**Kick-off: six-axis arc welding robot with table**

Small fabrication shops that weld brackets and frames in mixed batches can't find enough welders. We will offer them a six-axis arc welding robot on its own T-slot table, with wire feeder, torch and a small separate work stand. Plan on 200 a year, priced mid-market: buyers compare prices, but a stopped cell costs them more.

**Performance**
- Carries 6 kg at the tool flange, its centre of mass up to 80 mm ahead of the face and 50 mm off the axis.
- Reach 1407 mm, base axis to wrist centre.
- At least 150°/s on the three main axes and 250°/s on the wrist axes.
- Base swings at least 140° each way; the torch turns at least 300° each way about the last axis.
- Repeats within ±0.1 mm.

**Welding**
- 350 A at 60 % duty. No welding current through the robot's bearings.
- The torch cable is 20 mm thick and may not bend tighter than 60 mm radius. It must not catch on work or fixtures.
- Takes wire spools up to S300, ISO 544.

**Site**
- Spatter, grinding dust, occasional splashes: IP54.
- Table no larger than 1.2 x 1.0 m. Everything supplied, stand included, under 600 kg.
- Positions survive a power cut. Running any axis into the end of its travel at full speed must not break the arm.

**Fits to**
- Our existing cabinet, with 220 V servo outputs.
- Customers' pedestals: four M16 bolts on a 300 mm square.
- Tool flange ISO 9409-1-40-4-M6.
- Customers' clamps for 18 mm T-slots, DIN 650.

**Making it**
We have a general machine shop, a paint line and an assembly bay. Around us are the usual suppliers: sheet metal, plastics, foundries of several kinds, forges, extruders, gear cutters, heat treaters and the catalogue trade.

**Design reasoning**

### What the arm has to hold

The worst pose is the arm stretched level. I estimate 19 kg for the lower arm, 18 for the elbow, 10 for the feeder group, 13 for the forearm and 4 for the wrist. About the shoulder (J2) that gives 9.81 × (19×0.29 + 18×0.65 + 10×0.43 + 13×1.05 + 4×1.29 + 6×1.45) = 480 N m. The same sum about the elbow axis (J3) gives about 140 N m. At J5 the payload sits 200 mm out: 59 N × 0.2 m, plus the wrist's own weight, is about 14 N m. J4 sees the same when the wrist is bent square. J6 sees 59 N × 0.05 m = 3 N m.

The links follow from the reach: 150 mm out to J2, 575 mm of lower arm, 170 mm of elbow offset and 660 mm of forearm. 150 + 575 + √(170² + 660²) = 1407 mm.

### The torch cable decides the layout

A cable led outside needs a loop at the wrist. At 60 mm radius a return bend is 140 mm across, wider than a 103 mm wrist, and it sweeps through the fixtures. So the cable goes through J4, along the forearm and through J6. Both axes must be hollow, and their motors must stand aside.

A J6 motor in the wrist would be short and simple. But a 60 mm motor beside a 24 mm passage reaches 12 + 60 = 72 mm from the axis, against about 52 mm now, and its 1.3 kg would load J5. Both wrist motors therefore lie across the forearm. They sit 7 mm below its axis, and a closed guide tube carries the cable over them.

### Six drives

| Axis | Drive | Gives, rated / peak | Needs |
|---|---|---|---|
| J1 | 1.5 kW, gears 24:72, hollow cycloidal 32.54:1 | 440 / 1200 N m | acceleration only |
| J2 | 1.5 kW, cycloidal 121:1 | 490 / 1200 | 480 |
| J3 | 750 W, cycloidal 108:1 | 205 / 610 | 140 |
| J4 | 400 W, belt 48:80, hollow strain wave 50:1 | 37 / 110 | 14 |
| J5 | 200 W, belt 1:1, strain wave 100:1 | 16 / 37 | 14 |
| J6 | 200 W, belt, mitre and spur gears, strain wave 30:1 | 10 / 25 | 3 |

At J2 the motor could give 6 × 121 × 0.8 = 580 N m; the reducer's rating sets 490.

J2 and J3 pass no cables, so their motors sit on the axis, keyed into the reducer. J1 must pass eight lines, so its motor stands 96 mm behind the axis and drives a ring-shaped gear. The mesh has 0.06 mm of play: 0.06 / 72 / 32.54 × 1522 mm = 0.04 mm at the flange.

J6's drive enters along the J5 axis, through the left fork bearing, and turns the corner on mitre gears. J5's reducer fills the right prong. J5's motion also turns J6's shaft, and the controller corrects for it.

### Castings where the shape is hollow

At 200 a year, permanent dies for links this size have little output to repay them, and welded boxes would need many fitted plates. I choose sand castings with cores, milled at the seats. They need 1.5° of draft and machining stock on the faces.

The base is cast iron and the turret ductile iron, because the turret carries the J1 stop pin and the J2 stop lugs. The castings beyond J2 are A356 aluminium, since their weight counts against J2. At its waist the lower arm is 119 × 116 mm with 9 mm walls. As a square-cornered box it sees 1.2×10⁶ N mm × 58 / 7.6×10⁶ mm⁴ = 9 MPa at peak torque, a little more with its rounded corners.

Eight M10 screws on a 92 mm circle hold the lower arm to the J2 carrier by friction. At 1200 N m each needs 1200 / (8 × 0.15 × 0.046) = 22 kN, which a class 12.9 screw gives. Hardened washers spread that to 100 MPa on the aluminium; the screw's full 45 kN would make it 205, past the casting's yield. The tightening torque, with its scatter, has to be worked out to stay between slip and yield. Sleeves and shafts are turned, gears turned and hobbed; steel brackets and plates are laser-cut.

### Table and floor

A solid iron plate 1000 × 800 × 105 mm with its slots would weigh about 580 kg and use up nearly the whole limit. A 40 mm skin on ribs weighs about 290 kg. Slots 150 mm apart let the base's 300 mm square bolt into two of them, and two pins put the robot back in place after removal.

The table needs floor anchors. Even with all 510 kg on it, friction holds only 510 × 9.81 × 0.3 × 0.59 m = 890 N m, less than J1's peak.

### Hitting the ends

At full reach and speed the arm carries about 280 J about J1. A 22 mm pin in a polyurethane sleeve meets a lug in the base; it bends and is renewed, for which the turret must come off the base. To spare a cell that stop, it must be made to come out with the turret on. J2 and J3 meet polyurethane pads, which take 5 J/cm³ when squeezed to half. A J2 pad has 74 cm³, so 370 J, against 346 J of motion and weight. A J3 pad, in a harder grade, takes about 100 J against 78 J. A motor that still pushes at its peak adds 1200 × 20 / 134 = 179 J at J2 and 610 × 16 / 83 = 118 J at J3, so the controller must cut it at contact or the pads must grow.

### Keeping 350 A out of the bearings

The feeder stands on a laminate block and the torch on a PET flange. No screw or dowel bridges either one. The current returns from the work stand by its own 70 mm² cable, at 350 / 70 = 5 A/mm².

### Lines that twist

The J1 lines fill 31 % of a 51 mm tube. They are held only at their ends, with at least 540 mm free: 165° / 0.54 m = 306° a metre, in cable made for 360°. The wrist leads hang in service loops and twist 180° / 0.64 m = 281° a metre. Where they enter J4 with the torch cable, a plain 33 mm bore would leave 6.5 mm open round the 20 mm cable. So the belt cover has a split grommet with a thin wiper lip for each line, in which it turns and slides. The lips stiffen it, and a 46 mm rim behind the wall wouldn't squeeze through the 40 mm hole; so it has a rim outside only, and is set in sealant. The lower arm carries a plugged harness that is tested on the bench. A lithium cell in the connector plate keeps the encoders counting, and is changed from outside.

### Building and servicing

The J1 reducer is screwed into the turret, and both are lowered over the cable tube onto the base. The connector plate and the bottom cover close the base. The lower arm, then the elbow built on a bench, then the forearm follow. The wrist body slides into the fork and is closed by its left journal. The wrist motors are plugged in on slack leads, slid in from the sides and tensioned by their slotted plates. A notch in both links of each joint takes one gauge for the zero.

Changing the J4 belt is slow: it runs round the cables, so the wrist leads, earth wire and torch cable must be undone, and the cover's grommet cut out of its sealant and set afresh. The belt's life has to be worked out; if it's short, a spare must lie ready round the cables.

### Check against the brief

- **6 kg at the stated offset:** to be tested. J3, J4 and J6 have margin. J5 has about 2 N m, before the torch cable's stiffness, which has to be measured; if it takes more, J5 needs a larger reducer. J2 has 2 % on estimated masses, without cables. A long hold at full stretch takes 480 / (121 × 0.8) = 5.0 of the motor's 6 N m, and the reducer bears 1200 N m at its peak; but its 490 N m governs its wear in motion. Before release the arm must be weighed with its cables and the reducer's life worked out from a welding day's mean load; if that is too short, J2 needs a larger reducer.
- **Reach:** met, 1407 mm.
- **Speed:** met. Main axes 175, 175 and 185°/s; wrist 330, 360 and 600°/s. J5's motor then runs at its 6000 rpm limit, and J2's at 3530 of 3600 rpm.
- **Travel:** met, ±165° at J1 and ±360° at J6, or ±300° once J6 has its stop. With the elbow folded far back, the controller shortens J2's range to keep the feeder off the J1 motor.
- **±0.1 mm:** to be tested; J1's gear play takes 0.04 mm.
- **350 A at 60 %:** to be tested. The torch is rated for 350 A and the welding socket for 400 A; the torch's duty and the heating inside the arm are open.
- **No current through bearings:** open. Two insulators and an insulated spool holder block it, but the torch cable's live end sleeve has only 2.5 mm of air to the steel tool flange. Metal dust can bridge that; the sleeve needs an insulating cover.
- **Torch cable:** missed in the open fork. It runs inside the arm, except between feeder and elbow and in the open fork. There it bows about 40 mm above the prongs and could still catch. A smooth guard on the prongs must cover it; how much upward J5 travel that costs has to be worked out. The bow is laid at R80; 60 mm over J5's whole range is unproven and has to be worked out.
- **S300 spool:** met; the 50 mm hub takes one, and its 300 mm clear the J2 motor by 8 mm.
- **IP54:** missed for the robot as a whole. Motors, plugs, base room, junction box and grease rooms are sealed for it, and the J4 bore has wiper lips; the lower arm is open where cables pass. Its openings need covers with slack rubber boots round the lines, which bend there as J2 and J3 turn; how far they swing has to be worked out. The guide tube's mouth in the fork leaves (23 − 20) / 2 = 1.5 mm open round the torch cable, and leads back to the J4 bore; it needs a wiper lip too. Boots and lips then have to pass dust and splash tests.
- **Size and mass:** met, 1000 × 800 mm and 510 kg, without cabinet and welding source; whether the 600 kg includes them must be asked.
- **Power cut:** met by the cell, for 2400 mAh / 0.3 mA = 8000 h; spring brakes hold the axes, if J2's is rated above 480 / 121 = 4.0 N m.
- **End of travel:** missed for J4 to J6, which have software limits only. J1 to J3 have stops, to be tested; J1's pin is spent in a crash. J4 and J5 need padded stops, and J6 one with a dragged ring that leaves it ±300°; the pads have to be sized from each axis's energy, and J4 loses a few degrees. The model below still lacks these stops, as well as the cable guard, the lower arm's covers, the guide tube's lip, the end sleeve's cover and the J1 pin's way out, and all six hold up its release.
- **Cabinet, pedestal, tool flange, T-slots:** the last three met: M16 holes on a 300 mm square, four M6 on a 40 mm circle, 18 mm slots. The motors take 220 V; whether the cabinet gives J1 and J2 their 6 A, 18 at peak, has to be checked.
- **Price:** not costed.

design.py (build123d, millimetres) builds the pieces and their assembly, and ends with product, the parts list, where each made piece names the folder of its shop programs. Its other words: bodies: what moves as one, the first standing still; joins: how the copies of a body hold; joints: a tree, each at 0 in the pose drawn; couples: gears, screws, belts and cables; cables: drawn only; order: each copy with the way it comes from, and how far; show: about six seconds of the product at work; beside: lies by the product; yearly: how many are made in a year; spec: the ratings, loads, sizes and flows of such a product; drives: what moves each axis; tools: tool points with their payload. Part 1 of 7:

FILE: design.py
"""Six-axis arc welding robot with a hollow wrist, 6 kg, 1407 mm, on its T-slot table."""

import math
from functools import cache
from typing import NamedTuple

from build123d import *


# ---------------------------------------------------------------- Axes
# Each link has its own frame: x forward, y to the robot's left, z up.
J2_OUT, J2_UP = 150, 355  # shoulder axis from the middle of the feet
ARM_LENGTH = 575  # J2 to J3
ELBOW_OFFSET = 170  # J3 to the forearm's line
FOREARM_LENGTH = 660  # to the wrist centre
FLANGE_FACE = 115  # wrist centre to the tool face
POSE = {"J1": -5, "J2": 12, "J3": 31, "J4": 17, "J5": 11, "J6": -25}  # from upright, forearm level; J2, J3, J5 count forward and down
LIMITS = {"J1": (-165, 165), "J2": (-75, 135), "J3": (-170, 83), "J4": (-180, 180), "J5": (-130, 130), "J6": (-360, 360)}
# With J3 between -95 and -130 the controller ends J2's range at -65, where the feeder comes near the J1 motor.

ALONG_X = Plane.YZ
ALONG_Y = Plane((0, 0, 0), (1, 0, 0), (0, 1, 0))  # its y is the link's -z
ALONG_Z = Plane.XY


def through(plane, x=0, y=0, z=0):
    """The same directions, with the axis through that point."""
    return Plane((x, y, z), plane.x_dir, plane.z_dir)


def polar(radius, angle):
    return radius * math.cos(math.radians(angle)), radius * math.sin(math.radians(angle))


def ring(circle, count, start=0):
    return [polar(circle / 2, start + 360 * k / count) for k in range(count)]


def grid(xs, ys):
    return [(x, y) for x in xs for y in ys]


def stand(on, level, way=1, at=(0, 0), turn=0):
    """The place of a round piece on the axis of a plane, its z along the axis or against it."""
    return on.location * Pos(*at, level) * Rot(0 if way > 0 else 180, 0, 0) * Rot(0, 0, turn)


# ---------------------------------------------------------------- Screws and fits
PITCH = {3: 0.5, 4: 0.7, 5: 0.8, 6: 1, 8: 1.25, 10: 1.5, 12: 1.75, 16: 2}
TAP_DRILL = {3: 2.5, 4: 3.3, 5: 4.2, 6: 5, 8: 6.8, 10: 8.5}
CLEARANCE = {3: 3.4, 4: 4.5, 5: 5.5, 6: 6.6, 8: 9, 10: 11, 12: 13.5, 16: 18}
COUNTERBORE = {3: 6, 4: 8, 5: 10, 6: 11, 8: 15, 10: 18}
HEAD = {3: (5.5, 2.5), 4: (7, 3), 5: (8.5, 4), 6: (10, 5), 8: (13, 6), 10: (16, 8), 12: (18, 10), 16: (24, 14)}  # ISO 4762: across, key
SUNK_HEAD = {4: (9, 2.48), 5: (11.2, 3.1)}  # ISO 10642: across, high
WASHER = {4: (9, 4.3, 0.8), 8: (16, 8.4, 1.6), 10: (20, 10.5, 2), 16: (30, 17, 3)}  # ISO 7089: across, hole, thick
DRILL_POINT = 0.18  # height of a 140 degree point, in diameters
LEAD_IN = 0.5  # chamfer of every seat and spigot
EDGE_BREAK = 0.3  # of the milled edges that a hand meets
SLIP = 0.04  # off a spigot's diameter
PRESS = 0.08  # on a pressed shaft's diameter
RING_FIT = 0.006  # on a bearing's shaft (k5); its outer ring slides in, and is set with retaining compound where it comes to lie
FLOAT = 0.5  # a support bearing's seat is so much deeper: the reducer alone places the shaft
RUBBER_PRESS = 0.2  # on the outside of a seal or cap
BOND = 0.03  # play of a keyed hub, a liner or an outer ring that is set with retaining compound
TOOTH_PLAY = 0.03  # off each gear's tooth: 0.06 in the J1 mesh is 0.04 at full reach
DRAFT = 1.5
FIXTURE_SINK, FIXTURE_SINK_DEEP, JIG_POINT = 16, 4, 0.3  # hides a fixture screw's head under a milled face; a 118 degree point, in diameters
GASKET_T, GASKET_GAP = 1, 0.8  # sheet, and as squeezed


class Screws(NamedTuple):
    """A set of cap screws along the axis of a plane: the heads bear at one level, and the thread starts at another."""

    m: int
    length: int
    points: list
    head: float
    face: float
    on: Plane = ALONG_Z

    @property
    def way(self):
        return 1 if self.face > self.head else -1

    @property
    def thread(self):
        return self.length - abs(self.face - self.head) + 2 * PITCH[self.m]

    def places(self, frame):
        return [frame * stand(self.on, self.head, -self.way, p) for p in self.points]

    @property
    def under_washer(self):
        return self.head + self.way * WASHER[self.m][2]


# Each joint has a notch in both its links. At the joint's zero the two are in line, and one gauge plate slides into both
NOTCH_W, NOTCH_DEEP = 6, 4


class Notch(NamedTuple):
    """A slot between two points of a plane, from a level down to its floor."""

    on: Plane
    ends: list
    top: float
    floor: float


def zero_notch(on, angle, radii, face, way):
    return Notch(on, [polar(r, angle) for r in radii], face, face + way * NOTCH_DEEP)


GREASE_M, OUTLET_M, OUTLET_PITCH, OUTLET_L = 6, 8, 1, 8  # nipples; DIN 906 plugs


class Outlet(NamedTuple):
    """A grease outlet drilled inward along a plane's axis, from a level to another; its plug lies just under the skin."""

    on: Plane
    mouth: float
    end: float

    @property
    def way(self):
        return 1 if self.end > self.mouth else -1

    def plug(self, frame):
        return frame * stand(self.on, self.mouth + self.way, -self.way)


# ---------------------------------------------------------------- Bought units
class Servo(NamedTuple):
    """AC servo with brake and absolute encoder: the flange's face is z = 0, the shaft points to +z."""

    frame: int
    pilot: int
    pilot_h: float
    circle: int
    m: int
    flange: int
    shaft: int
    shaft_l: int
    key: int
    stator_l: int
    brake_l: int
    encoder_l: int
    socket: int  # height of the keyed plugs on the +x side

    @property
    def length(self):
        return self.stator_l + self.brake_l + self.encoder_l

    @property
    def points(self):
        return ring(self.circle, 4, 45)

    @property
    def outlets(self):
        """Where the power and the encoder lead leave."""
        return [(self.frame / 2 + self.socket, 0, -self.stator_l + 0.2 * self.frame), (0.4 * self.frame + self.socket, 0, 0.58 * self.encoder_l - self.length)]


SERVO_130 = Servo(130, 110, 5, 145, 8, 12, 22, 42, 6, 108, 38, 30, 26)  # J1 and J2
SERVO_80 = Servo(80, 70, 3, 90, 6, 8, 19, 35, 6, 98, 34, 26, 12)  # J3
SERVO_60 = Servo(60, 50, 3, 70, 5, 7, 11, 30, 4, 66, 30, 24, 9)  # J5 and J6
SERVO_60_LONG = SERVO_60._replace(shaft=14, key=5, stator_l=91)  # J4


class Reducer(NamedTuple):
    """A reducer unit: the flange's rear face is z = 0, the output looks to +z."""

    flange: int
    flange_t: float
    body: int
    back: float  # body behind the flange
    nose: float  # front of the housing
    output: int
    face: float
    circle: int
    count: int
    m: int
    out_circle: int
    out_count: int
    out_m: int
    bore: int  # through the output
    ratio: float


J1_UNIT = Reducer(222, 18, 182, 7, 48, 160, 63, 204, 8, 10, 130, 8, 10, 57, 32.54)  # hollow cycloidal
J2_UNIT = Reducer(168, 14, 140, 26, 20, 120, 32, 154, 12, 6, 92, 8, 10, 18, 121)  # cycloidal
J3_UNIT = Reducer(133, 14, 113, 22, 20, 94, 32, 123, 12, 5, 72, 8, 8, 15, 108)  # cycloidal
J4_UNIT = Reducer(147, 11, 115, 32.5, 21, 97, 25, 132, 12, 5, 72, 12, 5, 36, 50)  # hollow strain wave 32
J5_UNIT = Reducer(78, 6, 62, 4, 15, 48, 19, 70, 8, 3, 34, 8, 3, 0, 100)  # flat strain wave 17
J6_UNIT = Reducer(95, 8, 74, 25.5, 15, 62, 19, 84, 12, 3, 46, 8, 4, 27, 30)  # large-bore strain wave
INPUT_END = {J4_UNIT: (54, 39.5, 45, 4), J6_UNIT: (39, 31.5, 33, 3)}  # diameter, behind the flange, screw circle, thread
INPUT_THREAD = 4.5
GEAR_ROOM = {J2_UNIT: 64, J3_UNIT: 50}  # recess of the first stage in the carrier's face
GREASE_WAYS = {J1_UNIT: (8, 44), J2_UNIT: (6, 25), J3_UNIT: (5, 20.5)}  # through the carrier, past its discs and cranks: across, radius
CARRIER_DOWEL, CARRIER_DOWEL_H, CARRIER_DOWEL_LAND = 8, 16, 1.6  # diamond pin DIN 6321 C: the spigot centres a link on its carrier, and the pin only clocks it
DOWEL_ANGLE = {J1_UNIT: 0, J2_UNIT: 180, J3_UNIT: 202.5}
DOWEL_AT = {unit: [polar(unit.out_circle / 2, angle)] for unit, angle in DOWEL_ANGLE.items()}
INPUT_TIP = 24  # outer end of a cycloidal unit's input gear
O_RING, O_GROOVE = 2, (2.7, 1.55)  # cord; groove width and depth
CARRIER_RING = {J1_UNIT: 100, J2_UNIT: 70, J3_UNIT: 55}  # O-ring bores; each ring lies between the grease and the screws
CASE_RING, CASE_RING_AT = {J1_UNIT: 178, J2_UNIT: 136, J3_UNIT: 109}, -3.5
MOTOR_RING = {SERVO_130: 116, SERVO_80: 73}
KEYWAY = {2: (1.2, 1), 4: (2.5, 1.8), 5: (3, 2.3), 6: (3.5, 2.8)}  # DIN 6885, by width: depth in the shaft and in the hub
BEARING_608, BEARING_6812, BEARING_6813 = (8, 22, 7), (60, 78, 10), (65, 85, 10)
THIN_SHOULDER, GEAR_SHOULDER = 72, 79  # touch only the outer ring of a 6812 and of a 6813
BEARING_FLANGE = (25, 1.5)  # of an F608
J1_SEAL, J6_SEAL, MITRE_SEAL, SEALING_CAP = (55, 68, 8), (26, 34, 4), (12, 22, 4), (28, 4)
BELT_PITCH, BELT_W, BELT_BACK, BELT_LAND, BELT_TOOTH = 3, 9, 0.8, 0.38, 1.1  # HTD 3M
PULLEY_FLANGE, PULLEY_FACE = 1.2, 10.3
PULLEY_W = PULLEY_FACE + 2 * PULLEY_FLANGE


class Pad(NamedTuple):
    """A polyurethane stop on a steel plate. Squeezed to half its height it takes 5 J a cm3."""

    radial: int
    axial: int
    thick: int
    m: int
    screw_l: int
    holes: tuple
    plate: int = 4

    def screws(self, on=ALONG_Z):
        return Screws(self.m, self.screw_l, self.holes, self.plate, 0, on)


J2_PAD = Pad(40, 50, 44, 5, 12, ((0, -12), (0, 12)))  # 370 J; stretched, with 6 kg, at full speed the axis brings 276 J, and its weight 70 J more
J3_PAD = Pad(26, 22, 36, 4, 12, ((-6, 0), (6, 0)))  # 75 J, and a third more in its harder grade; the axis brings 56 J, and its weight 22 J more
OVERRUN = 2  # a pad meets its lug so many degrees past the axis's limit


class Lug(NamedTuple):
    """A crimped copper lug: its palm lies on z = 0, and the wire leaves along +x."""

    m: int
    palm: float
    thick: float
    end: float
    tube: float
    washer_d: float  # DIN 7980, pressed flat
    washer_t: float

    def screw(self, length, at, face, side, on=ALONG_Z):
        return Screws(self.m, length, [at], face + side * (self.thick + self.washer_t), face, on)


EARTH_LUG, WELD_LUG = Lug(5, 8.5, 1.7, 16, 4.8, 8.8, 1.6), Lug(8, 22, 3.2, 43, 15, 12.7, 2)  # 4 and 70 mm2


class Port(NamedTuple):
    """A keyed panel socket with its ring nut, and the plug that screws onto it."""

    name: str
    m: int
    back: int
    plug_l: int
    at: tuple

    @property
    def pieces(self):
        return [f"{self.name} {part}".strip().capitalize() for part in ("socket", "socket nut", "plug")]


WELD_D, HOSE_D, CONDUIT_D, EARTH_D, TORCH_CABLE_D = 16, 12, 21, 3.5, 20  # the torch cable has 70 mm2 of copper round its wire liner and gas way
POWER_TRUNK_D, SIGNAL_TRUNK_D = 13, 10


class Belt(NamedTuple):
    teeth: int
    driver: int
    driven: int

    @property
    def radii(self):
        return self.driver * BELT_PITCH / (2 * math.pi), self.driven * BELT_PITCH / (2 * math.pi)

    @property
    def centres(self):
        r1, r2 = self.radii
        straight = (self.teeth * BELT_PITCH - math.pi * (r1 + r2)) / 2
        return straight - (r2 - r1) ** 2 / (2 * straight)

    @property
    def slant(self):
        return math.asin((self.radii[0] - self.radii[1]) / self.centres)

    @property
    def phases(self):
        """The turn of each pulley that puts its grooves on the belt's teeth."""
        top, run = 90 - math.degrees(self.slant), self.centres * math.cos(self.slant)
        return top + 180 / self.driver, top + (run / BELT_PITCH - 0.5) % 1 * 360 / self.driven


J4_BELT, J5_BELT, J6_BELT = Belt(154, 48, 80), Belt(174, 24, 24), Belt(230, 24, 24)

# ---------------------------------------------------------------- Table and work stand
TABLE_L, TABLE_W, TABLE_T, TABLE_TOP = 1000, 800, 105, 460  # the plate's own z = 0 is its top
TABLE_SKIN, TABLE_SKIRT, TABLE_RIB, TABLE_STOCK, TABLE_PARTING = 40, 24, 18, 3, -30
TABLE_BAYS, TABLE_GATE = (4, 3), (60, 20)
SLOT_AT = (-225, -75, 75, 225)
SLOT_NECK, SLOT_HEAD, SLOT_LIP, SLOT_DEPTH = 18, 30, 18, 30  # DIN 650, size 18
LIFT_HOLE, LIFT_AT, LIFT_DOWN = 32, 275, 60
FRAME_TUBE, FRAME_WALL, FRAME_R = 60, 3, 5
FRAME_L, FRAME_W = 990, 790
FRAME_TOP, LOW_RAIL = TABLE_TOP - TABLE_T, 175
FOOT_T, FOOT_SIDE, CORNER_T, CORNER_SIDE, CORNER_HOLE = 5, 70, 8, 80, 24
ANCHOR_OUT, ANCHOR_EAR = 68, 40  # M12 floor anchors: friction alone wouldn't hold J1's torque
LEG_X, LEG_Y = (FRAME_L - FRAME_TUBE) / 2, (FRAME_W - FRAME_TUBE) / 2
CORNER_X, CORNER_Y = LEG_X - FRAME_TUBE / 2, LEG_Y - FRAME_TUBE / 2
TABLE_WASHER = (28, 10.5, 4)  # DIN 6340, hardened: it spreads 45 kN over the corner plate's wide hole at 95 MPa
TABLE_SCREWS = Screws(10, 30, grid((CORNER_HOLE - CORNER_X, CORNER_X - CORNER_HOLE), (CORNER_HOLE - CORNER_Y, CORNER_Y - CORNER_HOLE)), -TABLE_T - CORNER_T - TABLE_WASHER[2], -TABLE_T)
TABLE_BOSS = 32
SLOT_DRAINS = grid((-340, 340), SLOT_AT)  # they also hold the casting on the machine
STAND_AT, STAND_TOP = (-60, -970), 430
STAND_TUBE, STAND_WALL, STAND_PLATE, STAND_PLATE_T = 160, 5, 195, 10
POST_D, POST_WALL, POST_L = 60, 5, 160
RETURN_SCREW = WELD_LUG.screw(14, (88, 88), STAND_PLATE_T, 1)  # the welding current's way back
WORK_L, WORK_W, WORK_T, WORK_WEB = 150, 110, 6, 25
PENDANT_AT, PENDANT_TURN = (-300, -255), -6

# ---------------------------------------------------------------- Base
BASE_AT = (38, 75)  # its bolts lie in two T-slots
BASE_D, BASE_H, BASE_WALL, BASE_STOCK = 330, 111, 10, 3
FOOT_SQUARE, FOOT_PITCH, FOOT_H, FOOT_R, FOOT_RELIEF, FOOT_SPOT = 340, 300, 20, 16, 18, 32
FOOT_HOLES = grid((-FOOT_PITCH / 2, FOOT_PITCH / 2), (-FOOT_PITCH / 2, FOOT_PITCH / 2))
JACK_M, JACK_HOLES = 10, grid((-130, 130), (-FOOT_PITCH / 2, FOOT_PITCH / 2))
DATUM_D, DATUM_HOLES = 10, grid((112,), (-140, 140))  # reamed; on two pins between the table's slots they put the robot back in its place
DATUM_PIN_H, DATUM_PIN_TIP, DATUM_PIN_LAND, DATUM_SHANK, DATUM_SHANK_L = 18, 6, 2.5, 6, 9  # DIN 6321, size 10; size 8 has the same tip and shank
TABLE_DATUMS = [(BASE_AT[0] + y, BASE_AT[1] - x) for x, y in DATUM_HOLES]
BOX_BACK, BOX_HALF, BOX_H, BOX_WALL = -238, 130, 100, 14
DECK_UNDER, DECK_TOP, DECK_PAD, DECK_PAD_D = 37, 49, 57, 184
DRAIN_D, WEEP_AT = 6.6, [(-30, DECK_TOP + 4), (30, DECK_TOP + 4)]  # drain the room round the reducer
FLOOR_T, HATCH, HATCH_AT, HATCH_RIM, HATCH_T = 12, (290, 176, 30), (-52, 0), 14, 3  # the way in from below: length, width, radius
HATCH_UNDER = 0.5
HATCH_SEAT = HATCH_UNDER + HATCH_T + GASKET_GAP
HATCH_SCREWS = Screws(4, 10, [(HATCH_AT[0] + x, y) for x, y in grid((-105, 0, 105), (-95, 95)) + grid((-152, 152), (-45, 45))], HATCH_UNDER, HATCH_SEAT)
CABLE_GATE = 190  # width of the way from the connector box under the deck
J1_FOOT = 52  # the carrier stands here
J1_SEAT = J1_FOOT + J1_UNIT.face
J1_CARRIER_SCREWS = Screws(10, 35, ring(J1_UNIT.out_circle, J1_UNIT.out_count, 22.5), 33, J1_FOOT)
J1_OUTLET, OUTLET_RIB, OUTLET_MOUTH = Outlet(through(ALONG_Y, z=43), 135, GREASE_WAYS[J1_UNIT][1]), 18, 12  # under the reducer
J1_STOP_R, J1_LUG_HALF, J1_LUG_TOP = 132, 14, 88
# A crash at full speed and reach, 280 J, bends this pin by 25 degrees; it is then renewed
STOP_PIN_D, STOP_PIN_FROM, STOP_PIN_TO, STOP_SLEEVE_D, STOP_SLEEVE_L = 22, 61, J1_SEAT + 26, 32, 30
J1_STOP = through(ALONG_Z, x=J1_STOP_R)
BASE_NOTCH = zero_notch(ALONG_Z, 90, (144, 170), BASE_H, -1)
TUBE_D, TUBE_BORE, TUBE_COLLAR, TUBE_FROM, TUBE_TO = J1_SEAL[0], 51, 60, 29, 174
# The lines through J1: diameter, and place in the cable tube. Each is held only at its socket and at its end on the turret
LANES = {
    "weld": (WELD_D, (12, 7.5)), "hose": (HOSE_D, (-1, -1.5)), "power trunk": (POWER_TRUNK_D, (5, -14.5)), "signal trunk": (SIGNAL_TRUNK_D, (16, -6.5)),
    "J1 power": (7, (-9.5, -9.5)), "J2 power": (7, (-14.5, -1.5)), "J1 encoder": (5, (-14, 13.5)), "J2 encoder": (5, (-9, 8.5)),
}
BASE_EARTH_SCREW = EARTH_LUG.screw(10, (0, -44), J1_CARRIER_SCREWS.head, -1)
WINDOW_HALF, WINDOW_LOW, WINDOW_HIGH, WINDOW_R = 108, 16, 84, 8
PLATE_HALF, PLATE_H, PLATE_T, PLATE_MID = 124, 92, 3, (WINDOW_LOW + WINDOW_HIGH) / 2
PLATE_OUT = BOX_BACK - GASKET_GAP - PLATE_T
PLATE_SCREWS = Screws(4, 12, grid((-116, 0, 116), (PLATE_MID - 40, PLATE_MID + 40)), PLATE_OUT, BOX_BACK, ALONG_X)
PORTS = [  # five sizes of shell, so that no plug goes on another's socket
    Port("Elbow", 40, 20, 72, (-81, 57)),  # power of J3 to J6
    Port("Shoulder", 32, 20, 68, (-31, 61)),  # power of J1 and J2
    Port("", 28, 20, 66, (13, 64)),  # encoders
    Port("Weld", 24, 20, 66, (44, 33)),  # in an insulating body, 10 from the next shell
    Port("Gas", 16, 20, 44, (6, 29)),
]
CELL_AT, CELL_HOLDER_M, CELL_HOLDER_BACK, CELL_D, CELL_L = (-50, 31), 20, 46, 14.5, 50.5  # the encoders' cell is changed from outside, with the controller on
RING_NUT_RIM, RING_NUT_T, SOCKET_PLAY, SOCKET_FLAT = 4, 5, 0.3, 1  # a flat keeps each socket from turning in its hole
PLATE_EARTH_SCREWS = [EARTH_LUG.screw(8, at, PLATE_OUT + PLATE_T, 1, ALONG_X) for at in ((-99, 24), (-29, 23))]  # on masked spots: one wire from each power socket's earth contact
BOARD_L, BOARD_W, BOARD_T, BOARD_AT, STANDOFF_L = 56, 38, 1.6, 85, 10
BOARD_HOLES, BOARD_HEADER, BOARD_CELL_HEADER = grid((-24, 24), (-15, 15)), (-6, -12), (-10, 13)
BOARD_UNDER = PLATE_OUT + STANDOFF_L
BOARD_SCREWS = Screws(3, 8, [(BOARD_AT + y, PLATE_MID + x) for x, y in BOARD_HOLES], BOARD_UNDER + BOARD_T, BOARD_UNDER, ALONG_X)

# ---------------------------------------------------------------- Turret
DISC_R, DISC_TOP, SKIRT_R, SKIRT_TOP, TURRET_WALL, TURRET_STOCK = 178, 133, 140, 164, 10, 4
PAD_TOP, PAD_BACK, PAD_FRONT, PAD_END, PAD_HALF, MOTOR_PAD_BACK, MOTOR_PAD_HALF = 170, -106, 24, 33, 134, -164, 68
SKIRT_HOLES = [polar(160, a) for a in (75, 145, 215)]  # hold the casting on its fixture
SKIRT_SPOT, SKIRT_SPOT_TO = 10, 138.5  # a flat under the sloping skirt, for the drill to start on
J1_BOSS_R, J1_ROOF, J1_BEARING_TOP = 116, 146, 156
J1_MODULE, J1_GEAR_TEETH, J1_PINION_TEETH, J1_GEAR_FROM, J1_GEAR_TO = 2, 72, 24, 128, 142
J1_MOTOR = through(ALONG_Z, x=-J1_MODULE * (J1_GEAR_TEETH + J1_PINION_TEETH) / 2)
J1_PINION_ROOM, J1_PINION_FLOOR, J1_PINION_HUB, J1_PINION_TOP, J1_SET_SCREW = 60, 122, 38, 162, 147
END_WASHER_D, END_WASHER_T = 28, 4
J1_END_SCREW = Screws(5, 12, [(0, 0)], J1_GEAR_FROM - END_WASHER_T, J1_GEAR_FROM, J1_MOTOR)
J1_INPUT_D, J1_INPUT_UNDER, J1_INPUT_BORE, J1_SEAL_TOP = 110, -6, J1_UNIT.bore, 166
J1_GEAR_SCREWS = Screws(5, 16, ring(98, 6), J1_GEAR_TO - 6, J1_GEAR_FROM)  # outside the bearing, which is pressed on first
J1_CASE_SCREWS = Screws(10, 35, ring(J1_UNIT.circle, J1_UNIT.count, 22.5), J1_SEAT - J1_UNIT.flange_t, J1_SEAT)
J1_MOTOR_SCREWS = Screws(8, 25, SERVO_130.points, PAD_TOP + SERVO_130.flange, PAD_TOP, J1_MOTOR)
TURRET_NOTCH = zero_notch(ALONG_Z, 90, (160, 184), J1_SEAT, 1)
J1_GREASE = [(-8, 70)]
J1_GLAND_D, J1_GLAND_FROM, J1_GLAND_TO, J1_GLAND_FOOT = 60, 182, 188, 5  # shuts the cable tube
J1_GLAND_PLAY, J1_GLAND_LIP = 1, 0.5  # each line turns and slides in its hole, under a thin wiper lip
J1_GLAND_SCREWS = Screws(5, 12, [(-12, -44), (12, 44)], PAD_TOP + J1_GLAND_FOOT, PAD_TOP)
J2_AXIS = through(ALONG_Y, J2_OUT, 0, J2_UP)
J2_HUB_R, J2_LIP, J2_SEAT, J2_FLOOR, J2_MOTOR_FACE = 98, -68, -48, -19, 4
J2_CASE_SCREWS = Screws(6, 25, ring(J2_UNIT.circle, J2_UNIT.count), J2_SEAT - J2_UNIT.flange_t, J2_SEAT, J2_AXIS)
J2_MOTOR_SCREWS = Screws(8, 25, SERVO_130.points, J2_MOTOR_FACE + SERVO_130.flange, J2_MOTOR_FACE, J2_AXIS)
J2_END_SCREW = Screws(5, 45, [(0, 0)], J2_SEAT - INPUT_TIP, J2_MOTOR_FACE - SERVO_130.shaft_l, J2_AXIS)
J2_OUTLET = Outlet(through(ALONG_X, J2_OUT, -10, J2_UP), J2_HUB_R, SERVO_130.pilot / 2 - 2)  # on the motor's side
SHOULDER_NOTCH = zero_notch(J2_AXIS, 0, (78, 104), J2_LIP, 1)
# The arm's horn spans two angles from the arm's line. The pad on each flank meets a lug that is cast on the upright; 35 kN bend a lug with 85 MPa
HORN_ANGLES, HORN_FROM, HORN_TO, HORN_GUSSET, HORN_TIP, HORN_ROOT = (-26, -6), 111, 155, 176, -18, -88
J2_STOP_R, J2_STOP_AT, J2_LUG_FROM, J2_LUG_T, J2_LUG_END = 134, -46, 70, 32, -70
UPRIGHT = Plane((0, 0, 0), (0, 0, 1), (0, 1, 0))
UPRIGHT_ROWS = [  # height; back, front; right, left; fullness; parting
    (128, 6, 168, -132, 132, 2, 0),
    (150, 22, 172, -124, 124, 2.1, 0),
    (178, 38, 178, -106, 100, 2.3, 0),
    (212, 48, 188, -82, 66, 2.8, 0),
    (255, 52, 210, -70, 32, 4, 0),
    (305, 52, 238, -71, 15, 7, 0),
    (J2_UP - 4, J2_OUT - J2_HUB_R, J2_OUT + J2_HUB_R, -72, 10, 9, 0),
    (J2_UP + J2_HUB_R, J2_OUT - J2_HUB_R, J2_OUT + J2_HUB_R, -72, 10, 9, 0),
]
UPRIGHT_ROOM_ROWS = [
    (122, 40, 158, -112, 112, 2, 0),
    (150, 42, 161, -110, 110, 2.1, 0),
    (178, 50, 167, -93, 86, 2.3, 0),
    (212, 59, 177, -70, 52, 2.8, 0),
    (250, 63, 195, -59, 22, 3.6, 0),
    (272, 66, 204, -56, 12, 3.6, 0),
]
FRONT_RIB, FRONT_RIB_SIDE, FRONT_RIB_R = [(140, 126), (163, 126), (192, 238), (140, 238)], -66, 4  # from the disc's rim up to the front stop
UPRIGHT_ROOM_TOP = 252  # leaves 14 under the J2 motor's recess
HARNESS_BRACKET_T, SPOOL_BRACKET_T, BEND_R, BEND_K = 5, 8, 1.5, 0.43  # the radius counts in thicknesses
BRACKET_TOE, BRACKET_HEEL = 74, 134  # inner edge and outer face of the two brackets on the turret
SPOOL_AXIS = through(ALONG_Y, -73, 0, 395)  # leaves room for a spool S300 to ISO 544
SPOOL_D, SPOOL_W, SPOOL_BORE, SPOOL_FROM, SPOOL_BRACKET_W = 270, 100, 52, 144, 64
SPOOL_HUB_D = 50  # ISO 544
SPOOL_BRACKET_SCREWS = Screws(8, 20, grid((SPOOL_AXIS.origin.X - 18, SPOOL_AXIS.origin.X + 18), (92,)), PAD_TOP + SPOOL_BRACKET_T, PAD_TOP)
SPOOL_SCREW = Screws(12, 25, [(0, 0)], BRACKET_HEEL - SPOOL_BRACKET_T, BRACKET_HEEL, SPOOL_AXIS)
HARNESS_AXIS = through(ALONG_Y, -14, 0, 220)
HARNESS_BRACKET_W, HARNESS_BRACKET_UP, HARNESS_BRACKET_R = 68, 74, 16
BULKHEAD_PORT = Port("Bulkhead", 40, 20, 60, (0, 0))  # ends the two trunks; its insert, 30 across, clips out and passes J1 with its contacts crimped on
CABLE_GLANDS, CABLE_GLAND_L, CABLE_GLAND_BACK = {WELD_D: (25, (15, -55)), HOSE_D: (20, (-18, -53))}, 26, 11  # thread and place on the bracket
HARNESS_BRACKET_SCREWS = Screws(8, 16, grid((HARNESS_AXIS.origin.X - 18, HARNESS_AXIS.origin.X + 18), (-92,)), PAD_TOP + HARNESS_BRACKET_T, PAD_TOP)
BRACKET_EARTH_SCREW = EARTH_LUG.screw(8, (25, 29), HARNESS_BRACKET_T - BRACKET_HEEL, 1, HARNESS_AXIS)

# ---------------------------------------------------------------- Lower arm: J2 at the origin, J3 above it
ARM = Plane((0, 0, 0), (0, 0, 1), (-1, 0, 0))
ARM_J3 = through(ALONG_Y, z=ARM_LENGTH)
ARM_FACE, ARM_HUB_R, ARM_HEAD_R = -72, 96, 72
ARM_ROWS = [  # along; outer side, inner side; front, back; fullness
    (-ARM_HUB_R, -168, -68, -ARM_HUB_R, ARM_HUB_R, 5),
    (6, -171, -68, -ARM_HUB_R, ARM_HUB_R, 5),
    (110, -190, -73, -78, 78, 4.2),
    (230, -197, -79, -62, 62, 3.6),
    (350, -200, -81, -58, 58, 3.6),
    (480, -196, -77, -63, 63, 3.8),
    (535, -178, -70, -70, 70, 4.6),
    (ARM_LENGTH + ARM_HEAD_R, -150, -68, -ARM_HEAD_R, ARM_HEAD_R, 5),
]
ARM_ROOM_ROWS = [
    (30, -152, -104, -44, 44, 3),
    (110, -180, -86, -66, 66, 3.8),
    (230, -188, -88, -53, 53, 3.6),
    (350, -191, -90, -49, 49, 3.6),
    (470, -187, -88, -53, 53, 3.6),
    (555, -160, -98, -44, 44, 3.6),
]
J2_POCKET, J2_POCKET_FLOOR, J3_POCKET, J3_POCKET_FLOOR = 132, -101, 98, -95
J2_FACE = J2_SEAT - J2_UNIT.face
J3_SEAT = -44
J3_FACE = J3_SEAT - J3_UNIT.face
J2_CARRIER_SCREWS = Screws(10, 35, ring(J2_UNIT.out_circle, J2_UNIT.out_count, 22.5), J2_POCKET_FLOOR + 3 - WASHER[10][2], J2_FACE, ALONG_Y)
J3_CARRIER_SCREWS = Screws(8, 30, ring(J3_UNIT.out_circle, J3_UNIT.out_count), J3_POCKET_FLOOR + 3 - WASHER[8][2], J3_FACE, ARM_J3)
J2_GREASE, J3_GREASE = [(0, 15)], [(0, -15)]  # the nipple in each hub
HUB_FACES = [(2 * ARM_HUB_R + 8, (0, 0)), (2 * ARM_HEAD_R + 2, (0, -5))]  # milled: diameter and middle
ARM_NOTCHES = [zero_notch(ALONG_Y, 0, (78, 104), ARM_FACE, -1), zero_notch(ARM_J3, 180, (56, 78), ARM_FACE, -1)]
HORN_FLANKS = [Plane(Rot(0, angle, 0) * Plane((0, J2_STOP_AT, J2_STOP_R), (0, 0, 1), (side, 0, 0)).location) for angle, side in zip(HORN_ANGLES, (-1, 1))]
J2_BUFFER_SCREWS = [J2_PAD.screws(flank) for flank in HORN_FLANKS]
PAD_SEAT = Plane(Rot(0, HORN_ANGLES[1], 0) * ALONG_Y.location)  # the front flank lies behind the parting, and is milled
PAD_SEAT_W, PAD_SEAT_ENDS = 20, (12 - HORN_FROM, -HORN_GUSSET - 12)
GATE_AT, GATE_SPOT, GATE_FLOOR = (-14, -(HORN_FROM + HORN_TO) / 2), 48, HORN_TIP - 1.5  # the casting's gate is milled off the horn
# A second horn lies under the J3 hub. The middles of its two pads lie on radii at an angle to the arm's line, and both meet one block on the elbow
J3_STOP_R, J3_STOP_AT, J3_PAD_ANGLE, J3_HORN = 83, -60.5, 25, (69, 97)
J3_FLANKS = [Plane(Pos(0, 0, ARM_LENGTH) * Rot(0, -side * J3_PAD_ANGLE, 0) * Plane((-side * J3_PAD.thick / 2, J3_STOP_AT, -J3_STOP_R), (0, 0, 1), (side, 0, 0)).location) for side in (-1, 1)]
J3_BUFFER_SCREWS = [J3_PAD.screws(flank) for flank in J3_FLANKS]
EARTH_BOSS, EARTH_SEAT = 12, J2_POCKET_FLOOR - 2
ARM_EARTH_SCREW = EARTH_LUG.screw(10, (24, 0), EARTH_SEAT, -1, ALONG_Y)
CLIP_SEATS, CLIP_SPOT, CLIP_T, CLIP_REACH = (-188, -194), 30, 2, 15
CLIP_ALONG, CLIP_BOSS, CLIP_BOSS_H = (125, 465), 24, 12
CLIP_SCREWS = [Screws(5, 12, [(0, -along)], seat - CLIP_T, seat, ALONG_Y) for along, seat in zip(CLIP_ALONG, CLIP_SEATS)]
# Conduit and welding cable are clipped to two T-shaped carriers on the bench. Each is slid into the arm, and screwed to a boss in plain sight on a pocket's floor
TONGUE_T, TONGUE_W, TONGUE_EDGE, TONGUE_PITCH, TONGUE_REACH, TONGUE_HALF = 4, 16, 6, 16, 53, 30  # the reach counts from the middle of its two screws
TONGUE_BOSS_W, TONGUE_BOSS_H, TONGUE_SPOT = 13, 11, 21
TONGUE_SEATS = [Plane((0, J2_POCKET_FLOOR - TONGUE_BOSS_H, 40), (1, 0, 0), (0, -1, 0)), Plane((0, J3_POCKET_FLOOR - TONGUE_BOSS_H, ARM_LENGTH - 10), (-1, 0, 0), (0, -1, 0))]  # y points into the arm
TONGUE_SCREWS = [Screws(5, 12, grid((0,), (-TONGUE_PITCH / 2, TONGUE_PITCH / 2)), TONGUE_T, 0, seat) for seat in TONGUE_SEATS]
P_CLIP_W, P_CLIP_WALL, P_CLIP_EAR = 12, 2.5, 6  # DIN 3016-1, rubber lined
P_CLIP_SCREWS = [Screws(5, 8, grid((-TONGUE_HALF, TONGUE_HALF), (TONGUE_REACH,)), TONGUE_T + CLIP_T, TONGUE_T, seat) for seat in TONGUE_SEATS]

# ---------------------------------------------------------------- Elbow: J4 is the x axis, J3 lies below the origin
J3_AXIS = through(ALONG_Y, z=-ELBOW_OFFSET)
J3_HUB_R, J3_FLOOR, J3_MOTOR_FACE, J3_MOTOR_ROOM, BELLY_HALF = 80, -20, 14, 112, 48
BELLY = Plane((0, 0, 0), (1, 0, 0), (0, 1, 0))
BELLY_ROWS = [  # along; top and bottom, below J4; right, left; fullness
    (-J3_HUB_R, ELBOW_OFFSET - J3_HUB_R, ELBOW_OFFSET + J3_HUB_R, -BELLY_HALF, BELLY_HALF, 7),
    (4, ELBOW_OFFSET - J3_HUB_R, ELBOW_OFFSET + J3_HUB_R, -BELLY_HALF, BELLY_HALF, 7),
    (55, 89, 232, -BELLY_HALF, BELLY_HALF, 7),
    (92, 86, 198, -BELLY_HALF, BELLY_HALF, 6),
    (130, 56, 160, -47, 47, 4.5),
    (170, 44, 112, -40, 40, 3.2),
    (200, 46, 76, -22, 22, 2.5),
]
BELLY_ROOM_ROWS = [(70, 102, 150, -34, 34, 3), (96, 98, 176, -38, 38, 4), (118, 70, 158, -34, 34, 3), (140, 44, 134, -32, 32, 3)]
BARREL_R, BARREL_BACK, BARREL_FRONT, BARREL_ROOM_R, BARREL_WEB = 80, 88, 206, 71, 104
J4_SEAT, J4_FLOOR, J4_BEARING_FROM = 178, 140, 91
J4_BEARING_TO = J4_BEARING_FROM + BEARING_6812[2]
WEB_HOLES = ring(106, 4, 45)  # hold the casting on its fixture
J4_MOTOR = through(ALONG_X, y=J4_BELT.centres)
LOBE_FRONT, LOBE_HALF, LOBE_END, LOBE_HOLE, LOBE_FLAT = 100, 44, 190, 56, 81
MOTOR_PLATE_T, PLATE_SLOT = 6, 4  # the slots give the belts their tension
PLATE_60 = (102, 62, 42, 22)  # length, width; screws along and across
PLATE_POCKET = (PLATE_60[0] + PLATE_SLOT + 2, PLATE_60[1] + 2, 4.5)
J3_CASE_SCREWS = Screws(5, 25, ring(J3_UNIT.circle, J3_UNIT.count), J3_SEAT - J3_UNIT.flange_t, J3_SEAT, J3_AXIS)
J3_MOTOR_SCREWS = Screws(6, 20, SERVO_80.points, J3_MOTOR_FACE + SERVO_80.flange, J3_MOTOR_FACE, J3_AXIS)
J3_END_SCREW = Screws(5, 60, [(0, 0)], J3_SEAT - INPUT_TIP, J3_MOTOR_FACE - SERVO_80.shaft_l, J3_AXIS)
J3_OUTLET = Outlet(through(ALONG_X, 0, -5, -ELBOW_OFFSET), -J3_HUB_R, 2 - SERVO_80.pilot / 2)  # on the motor's side
ELBOW_NOTCHES = [zero_notch(J3_AXIS, 180, (64, 86), -BELLY_HALF + 2, 1), zero_notch(ALONG_X, 135, (68, 86), BARREL_FRONT, -1)]
J4_CASE_SCREWS = Screws(5, 20, ring(J4_UNIT.circle, J4_UNIT.count), J4_SEAT + J4_UNIT.flange_t, J4_SEAT, ALONG_X)
J4_MOTOR_FACE = LOBE_FRONT + MOTOR_PLATE_T
J4_PLATE_SCREWS = Screws(4, 16, grid((-PLATE_60[2], PLATE_60[2]), (-PLATE_60[3], PLATE_60[3])), J4_MOTOR_FACE + WASHER[4][2], LOBE_FRONT, J4_MOTOR)
J4_MOTOR_SCREWS = Screws(5, 12, SERVO_60.points, J4_MOTOR_FACE + SERVO_60.flange, J4_MOTOR_FACE, J4_MOTOR)
J4_INPUT = J4_SEAT - INPUT_END[J4_UNIT][1]
SLEEVE_D, SLEEVE_ROOM, SLEEVE_BORE, SLEEVE_END, J4_PULLEY_FRONT, J4_SET_SCREW = 64, 53, 37, 64, 86, 69
J4_INPUT_SCREWS = Screws(4, 10, ring(INPUT_END[J4_UNIT][2], 6), J4_INPUT - 6, J4_INPUT, ALONG_X)
BELT_COVER_BACK, BELT_COVER_LOBE, BELT_COVER_EDGE, BELT_COVER_HOLE = 52, 64, 16, 40
BELT_COVER_SCREWS = Screws(4, 20, [polar(68, a) for a in (40, 140, 220, 320)] + grid((J4_BELT.centres + 22,), (-34, 34)), BARREL_BACK - 12, BARREL_BACK, ALONG_X)
SHELF_TOP, SHELF_BACK, SHELF_FRONT, SHELF_HALF, SHELF_UNDER = -70, -28, 24, 42, -108  # carries the feeder
FEEDER_AT, FEEDER_FOOT, INSULATOR_T = -190, (104, 76), 18
FEEDER_BRACKET_BACK, FEEDER_BRACKET_T = -246, 8
FEEDER_DECK = SHELF_TOP + FEEDER_BRACKET_T
FEEDER_BRACKET_SCREWS = Screws(8, 20, grid((-14, 12), (-24, 24)), FEEDER_DECK, SHELF_TOP)
INSULATOR_SCREWS = Screws(5, 20, grid((FEEDER_AT - 18, FEEDER_AT + 18), (-16, 16)), SHELF_TOP, FEEDER_DECK)
FEEDER_SCREWS = Screws(5, 16, grid((FEEDER_AT - 44, FEEDER_AT + 44), (-32, 6)), FEEDER_DECK + INSULATOR_T + 6, FEEDER_DECK + INSULATOR_T)
JUNCTION_AT, JUNCTION, JUNCTION_LUG = (-68, -9), (84, 110, 46), 4
JUNCTION_LUG_AT = 14  # between the rear glands, where a driver passes
FEEDER_EARTH_SCREWS = [EARTH_LUG.screw(10, at, FEEDER_DECK, 1) for at in ((-126, -34), (-1, 8))]  # on masked spots: from the junction box; on to the forearm
JUNCTION_SCREWS = Screws(4, 10, grid((JUNCTION_AT[0] - 49, JUNCTION_AT[0] + 49), (JUNCTION_AT[1] + JUNCTION_LUG_AT,)), FEEDER_DECK + JUNCTION_LUG, FEEDER_DECK)
# The bracket's outrigger holds the J3 loops beside the barrel, in the one sector that the lower arm never sweeps
LOOP_X, LOOP_Y, LOOP_CLAMP, LOOP_SLIT = 96, -142, (44, 20, 82), 1
LOOP_LINES = {CONDUIT_D: FEEDER_DECK + 18, WELD_D: FEEDER_DECK + 51, HOSE_D: FEEDER_DECK + 70}  # heights
ARM_PORT, ARM_SOCKET_NECK, ARM_SOCKET_BODY = Port("Arm", 40, 32, 54, (LOOP_X, -LOOP_LINES[CONDUIT_D])), 24, 12  # the harness's upper plug, which passes through the lower arm
OUTRIGGER_SIDE, OUTRIGGER_END, OUTRIGGER_BACK, OUTRIGGER_FRONT = -69, LOOP_Y - 12, LOOP_X - LOOP_CLAMP[0] / 2, LOOP_X + LOOP_CLAMP[0] / 2
OUTRIGGER = [(-4, -SHELF_HALF), (-4, OUTRIGGER_SIDE), (OUTRIGGER_BACK, OUTRIGGER_SIDE), (OUTRIGGER_BACK, OUTRIGGER_END), (OUTRIGGER_FRONT, OUTRIGGER_END), (OUTRIGGER_FRONT, -54), (SHELF_FRONT - 2, -54)]
LOOP_CLAMP_SCREWS = Screws(5, 90, grid((LOOP_X - 17, LOOP_X + 17), (LOOP_Y,)), FEEDER_DECK + LOOP_CLAMP[2], FEEDER_DECK)

# ---------------------------------------------------------------- Forearm, in the elbow's frame turned by J4
J4_FACE = J4_SEAT + J4_UNIT.face
COLLAR_D, COLLAR_BACK, COLLAR_FRONT, COLLAR_PILOT, COLLAR_LAND, PILOT_H = 140, 216, 228, 60, 52.5, 3
LINER_D, LINER_BORE, LINER_PLAY, LINER_FROM, LINER_TO, FOREARM_BORE = 35, 33, 0.1, 63, 212, 50  # drawn tube: the torch cable with a lead on each side leaves 3 of play
LINER_LIP, LINER_MOUTH = 1, 36  # the output sleeve's shoulder sets the liner square, and flares where the leads spread
J4_OUTPUT_SCREWS = Screws(5, 12, ring(J4_UNIT.out_circle, J4_UNIT.out_count), J4_FACE + 5.5, J4_FACE, ALONG_X)
COLLAR_SCREWS = Screws(6, 25, [polar(63, a + b) for a in (90, 270) for b in (-14, 0, 14)], COLLAR_FRONT, COLLAR_BACK, ALONG_X)
LEAD_BUSH_D, LEAD_BUSH_BORE, LEAD_BUSH_FROM, LEAD_BUSH_TO = 52, 25, 228, 238  # carries the cable guide, and grips the leads, so that J4 doesn't twist them at their plugs
LINER_LANE_R, BUSH_LANE_R = 13.3, 17.5
J4_LOOP_IN, J4_LOOP_KNEE, J4_LOOP_L, J4_LOOP_DROOP, J4_LOOP_R = 46, 100, 135, 42, 24  # the leads' service loops hang behind the belt cover
FOREARM_LANES = {"J5 power": (5, 150), "J5 encoder": (4, 80), "J6 power": (5, -50), "J6 encoder": (4, -130), "earth": (EARTH_D, 15)}  # diameter, and angle round the torch cable
FOREARM_SIDE, FOREARM_NOSE = 84, 54
FOREARM_ROWS = [  # along; right, left; bottom, top; fullness; parting
    (222, -88, 88, -51, 51, 12, 0),
    (320, -88, 88, -51.5, 57, 12, 0),
    (480, -88, 88, -51, 57, 12, 0),
    (FOREARM_LENGTH - 4, -88, 88, -50, 50, 12, 0),
    (FOREARM_LENGTH + FOREARM_NOSE, -88, 88, -50, 50, 12, 0),
]
FORK_ROOT, FORK_STEP, FORK_NARROW, FORK_HALF, FORK_R = 484, 550, 44, 54, 10
MOTOR_ROOM = (238, 476, 50, 44)  # back, front, half width, half height
ROOM_ROOF, ROOM_ROOF_FROM = 51, 320  # higher over the motors, for the cable guide
SIDE_FLOOR, SIDE_POCKET_BACK, SIDE_POCKET_R, PLATE_SEAT, COVER_BOSS_R = 61, 252, 40, 58, 6.5
J5_AXIS = through(ALONG_Y, x=FOREARM_LENGTH)
MOTOR_DROP = 7  # the wrist motors lie low, so that the torch cable passes over them
J5_MOTOR = through(ALONG_Y, FOREARM_LENGTH - math.sqrt(J5_BELT.centres**2 - MOTOR_DROP**2), 0, -MOTOR_DROP)
J6_MOTOR = through(ALONG_Y, FOREARM_LENGTH - math.sqrt(J6_BELT.centres**2 - MOTOR_DROP**2), 0, -MOTOR_DROP)
MOTOR_WINDOW, PLUG_WINDOW, ENCODER_WINDOW = (66, 66, 3), (30, 26, 3, (-29, 0)), (68, 56, 3, (-3, 0))  # a motor is plugged outside, on slack leads, and slid in
PLATE_TOP, BELT_FROM = PLATE_SEAT + MOTOR_PLATE_T, 74
J5_PLATE_SCREWS, J6_PLATE_SCREWS = (Screws(J4_PLATE_SCREWS.m, J4_PLATE_SCREWS.length, J4_PLATE_SCREWS.points, side * (PLATE_TOP + WASHER[4][2]), side * PLATE_SEAT, motor) for side, motor in ((-1, J5_MOTOR), (1, J6_MOTOR)))
J5_MOTOR_SCREWS = Screws(5, 12, SERVO_60.points, SERVO_60.flange - PLATE_SEAT, -PLATE_SEAT, J5_MOTOR)
J6_MOTOR_SCREWS = Screws(5, 12, SERVO_60.points, PLATE_SEAT - SERVO_60.flange, PLATE_SEAT, J6_MOTOR)
LUG_SEAT, LUG_SEAT_AT = (46, 14, 4.5), (478, -14)  # bare metal under the earth lug
FOREARM_EARTH_SCREW = EARTH_LUG.screw(10, (LUG_SEAT_AT[0] + 14, LUG_SEAT_AT[1]), PLATE_SEAT, 1, ALONG_Y)
J5_SEAT, J5_SEAT_BOSS, J5_BEARING_FROM = -62, 70, 57
J5_REAR = J5_SEAT - J5_UNIT.flange_t
J5_CASE_SCREWS = Screws(3, 12, ring(J5_UNIT.circle, J5_UNIT.count, 22.5), J5_REAR, J5_SEAT, J5_AXIS)
COVER_BOSSES = grid((288, 498, 604), (-38.5, 38.5))

COVER_POINTS = COVER_BOSSES + grid((245, FOREARM_LENGTH + 46.5), (0,))
COVER_BACK, COVER_HALF, COVER_NOSE, COVER_H, COVER_WALL, COVER_RIM, COVER_STOCK = 238, 45, 53, 10, 3.5, 6, 2
COVER_SEAT, COVER_SCREW_SEAT = FOREARM_SIDE + GASKET_GAP, 5
COVER_SCREWS = [Screws(4, 12, COVER_POINTS, side * (COVER_SEAT + COVER_SCREW_SEAT), side * FOREARM_SIDE, ALONG_Y) for side in (-1, 1)]
GROMMET_LIP = 2
# A closed tube leads the torch cable from the lead bush over both motors and through the fork's wall, where it is set in sealant
DUCT_D, DUCT_PLAY, DUCT_BORE, DUCT_RISE, DUCT_R, DUCT_END = 26, 0.2, 23, 37, 80, FORK_ROOT - 1
DUCT_AXIS = through(ALONG_X, z=DUCT_RISE)
DUCT_BEND = math.degrees(math.acos(1 - DUCT_RISE / (2 * DUCT_R)))
FOREARM_NOTCHES = [zero_notch(ALONG_X, 135, (62, 76), COLLAR_BACK, 1), Notch(J5_AXIS, grid((0,), (-56, -48.5)), -FOREARM_SIDE, 1 - FORK_HALF)]

# ---------------------------------------------------------------- Wrist: J5 is the y axis, J6 the x axis
WRIST_R, WRIST_SIDE, WRIST_FRONT, WRIST_RECESS = 42, 51.5, 61, 97
WRIST_ROWS = [
    (-WRIST_R, -55, 55, -WRIST_R, WRIST_R, 7),
    (4, -55, 55, -WRIST_R, WRIST_R, 7),
    (24, -55, 55, -47, 47, 4),
    (40, -54, 54, -52, 52, 2.5),
    (52, -52.5, 52.5, -52.5, 52.5, 2.1),
    (WRIST_FRONT + 5, -52.5, 52.5, -52.5, 52.5, 2.1),
]
THROAT_RIGHT, THROAT_LEFT, THROAT_END = -37, 17, 30  # the torch cable's way between the cheeks
J5_FACE = J5_REAR + J5_UNIT.face
J5_OUTPUT_SCREWS = Screws(3, 16, ring(J5_UNIT.out_circle, J5_UNIT.out_count), -40, J5_FACE, ALONG_Y)
TRUNNION_CUP, TRUNNION_RIM, TRUNNION_END, TRUNNION_HOLE = 44, 64, 72, 18
TRUNNION_SCREWS = Screws(3, 20, ring(51, 6, 30), TRUNNION_END - 7, WRIST_SIDE, ALONG_Y)
J6_MODULE, J6_GEAR_TEETH, J6_PINION_TEETH, MITRE_TEETH, MITRE_FACE = 1, 45, 23, 20, 4.5
MITRE_OUT = J6_MODULE * (J6_GEAR_TEETH + J6_PINION_TEETH) / 2
SIDE_SHAFT = through(ALONG_X, y=MITRE_OUT)  # levels count from the mitre gears' apex
SHAFT_FROM, SHAFT_COLLAR, SHAFT_BEARINGS, SHAFT_TO, SHAFT_COLLAR_D, KEY_L = 7.5, 17.5, 22.5, 53, MITRE_SEAL[0], 8
MITRE_SEAL_BACK = MITRE_OUT + SHAFT_BEARINGS - 0.5  # on the cross shaft's ground collar: it keeps the grease from the bearings and the J6 belt
SHAFT_SHOULDER = SHAFT_BEARINGS + 2 * BEARING_608[2]
KEYS_AT = (12.5, 47)
CIRCLIP_BORE, CIRCLIP_GROOVE, CIRCLIP_W, CIRCLIP_T = 26, 27.2, 1.3, 1.2  # DIN 472
BEARING_STOP = SHAFT_SHOULDER - BEARING_FLANGE[1]  # the outer bearing's flange lies on this shoulder, which sets the mitre gears' mesh
GEAR_FLOOR, PINION_FLOOR, J6_GEAR_FROM, J6_GEAR_WEB, J6_GEAR_ROOM, J6_PINION_ROOM, WRIST_BORE = 43, 39, 44, 47, 50, 28, 32
NOSE_D, NOSE_BACK, J6_SEAT = 102, 55, 82.5
NOSE_RING, NOSE_RING_AT = 93, 58  # the wrist's other fixed faces are set with flange sealant
J6_SEAL_FROM = GEAR_FLOOR - J6_SEAL[2]
BUSH_FROM, BUSH_SHOULDER, BUSH_WAY = THROAT_END, J6_SEAL_FROM - 1.5, 20  # carries the liner's rear end; its flared mouth lets the torch cable's bend begin inside the wrist
BUSH_PLAY = 0.3  # on the liner, before the bush is pressed in: the press and warmth both close its bore
WRIST_GREASE = [((0, MITRE_OUT), 39, 10), ((47, 2), 50, 20)]  # mitre gears' and spur gears' room: place, skin, room; a nipple above and an outlet below
WRIST_OUTLETS = [Outlet(through(ALONG_Z, *at), -skin - 2, -room) for at, skin, room in WRIST_GREASE]
NIPPLE_SPOT, GREASE_HOLE = 11, 4
WRIST_NOTCH, NOSE_NOTCH = Notch(ALONG_Z, grid((0,), (-57, -42)), WRIST_R, 34), zero_notch(ALONG_Z, 135, (48, 57), J6_SEAT, -1)
J6_INPUT, J6_FACE = J6_SEAT - INPUT_END[J6_UNIT][1], J6_SEAT + J6_UNIT.face
J6_GEAR_SCREWS = Screws(3, 8, ring(INPUT_END[J6_UNIT][2], 6), J6_GEAR_WEB, J6_INPUT, ALONG_X)
NOSE_SCREWS = Screws(4, 30, [polar(43.5, a) for a in (45, 105, 165, 195, 255, 315)], J6_SEAT - 5.5, NOSE_BACK, ALONG_X)
J6_CASE_SCREWS = Screws(3, 16, ring(J6_UNIT.circle, J6_UNIT.count), J6_SEAT + J6_UNIT.flange_t, J6_SEAT, ALONG_X)
FLANGE_D, FLANGE_RECESS, FLANGE_RECESS_H, FLANGE_DOWEL, FLANGE_CIRCLE = 68, 25, 4, 6, 40  # ISO 9409-1-40-4-M6
FLANGE_PILOT, FLANGE_STEP = 50, FLANGE_FACE - 6  # the standard's 50 h8
FLANGE_SCREWS = Screws(4, 8, ring(J6_UNIT.out_circle, J6_UNIT.out_count, 22.5), J6_FACE + 3, J6_FACE, ALONG_X)
DOWEL_SLOT_W, DOWEL_SLOT_TRAVEL = FLANGE_DOWEL + SLIP, 1  # radial, in the insulating flange: the pilot centres it, and the dowel only clocks it
FLANGE_NOTCH = zero_notch(ALONG_Z, 135, (32, 40), FLANGE_STEP, -1)
WRIST_LINER_D, WRIST_LINER_BORE, WRIST_LINER_FROM = J6_SEAL[0], 24, 34.5
SENSOR_D, SENSOR_FROM, SENSOR_END = 72, FLANGE_FACE + 16, 170
ISOLATOR_SCREWS = Screws(6, 14, ring(FLANGE_CIRCLE, 4, 45), FLANGE_FACE + 5, FLANGE_FACE, ALONG_X)  # their heads lie 5 under the sensor's face
LIMITER_D, LIMITER_FLANGE, LIMITER_FLANGE_T = 8.5, 10.8, 1  # steel sleeves take those screws' preload off the plastic
SENSOR_SCREWS = Screws(5, 20, ring(56, 4, 20), SENSOR_FROM + 11, SENSOR_FROM, ALONG_X)  # tightened to 4 N m
SENSOR_INSERTS = Screws(8, 8, SENSOR_SCREWS.points, SENSOR_FROM, SENSOR_FROM, ALONG_X)  # steel, flush: the sensor is drawn against them, and no preload passes the plastic
CABLE_PIN_D, CABLE_PIN_FROM, CABLE_PIN_TO, CABLE_PIN_SLEEVE = 14, 1 - FLANGE_RECESS_H, 20, 14  # the torch cable's front end; levels count from the sensor's face
PIN_SCREW_M, PIN_SCREW_L, PIN_SCREW_AT, PIN_GROOVE_D = 6, 30, 11, 11  # a set screw in the sensor's side locks it
PIN_SCREW_AXIS = Plane((0, 0, PIN_SCREW_AT), (0, 0, 1), (*polar(1, 65), 0))
TORCH_M, TORCH_NUT_END, NECK_D, NECK_STRAIGHT, NECK_R, NECK_BEND, NECK_TAIL, NOZZLE_D, NOZZLE_L = 24, 206, 16, 236, 80, 25, 30, 20, 96

# ---------------------------------------------------------------- Fittings
DOWEL_L, END_THREAD, STANDOFF_HOLE = 12, 16, 4.2
FOOT_SCREWS = Screws(16, 50, FOOT_HOLES, FOOT_H + WASHER[16][2], 0)
BULKHEAD_OUT, BULKHEAD_TURN = (52, 36), 40
GLAND_L, CONDUIT_GLAND, REAR_GLANDS = 10, (-37, 18), [(-3, 36), (30, 30)]
BOX_SOCKET_M, BOX_SOCKETS, BOX_PLUG_UP, BOX_PLUG_OUT = 12, grid((-30, -10, 10, 30), (13, 33)), 20, 24  # J3 and J4 below, J5 and J6 above
FEED_UP, FEED_SIDE, FEED_REACH = 44, 30, 72
FEED_GAS, FEED_CURRENT, FEED_STUB = (-17, 66), (-17, 44), 46
FEED_CONTROL, FEED_PLUG = (-12, 18), 42
KNOB_SEAT, KNOB_POINTS = FEED_UP + 20, grid((-40, 40), (FEED_SIDE + 4,))
HUB_M, SPINDLE_D, SPINDLE_L, SPINDLE_THREAD, COIL_D, WIRE_D, STICK_OUT = 44, 28, 100, 22, 200, 1.2, 12
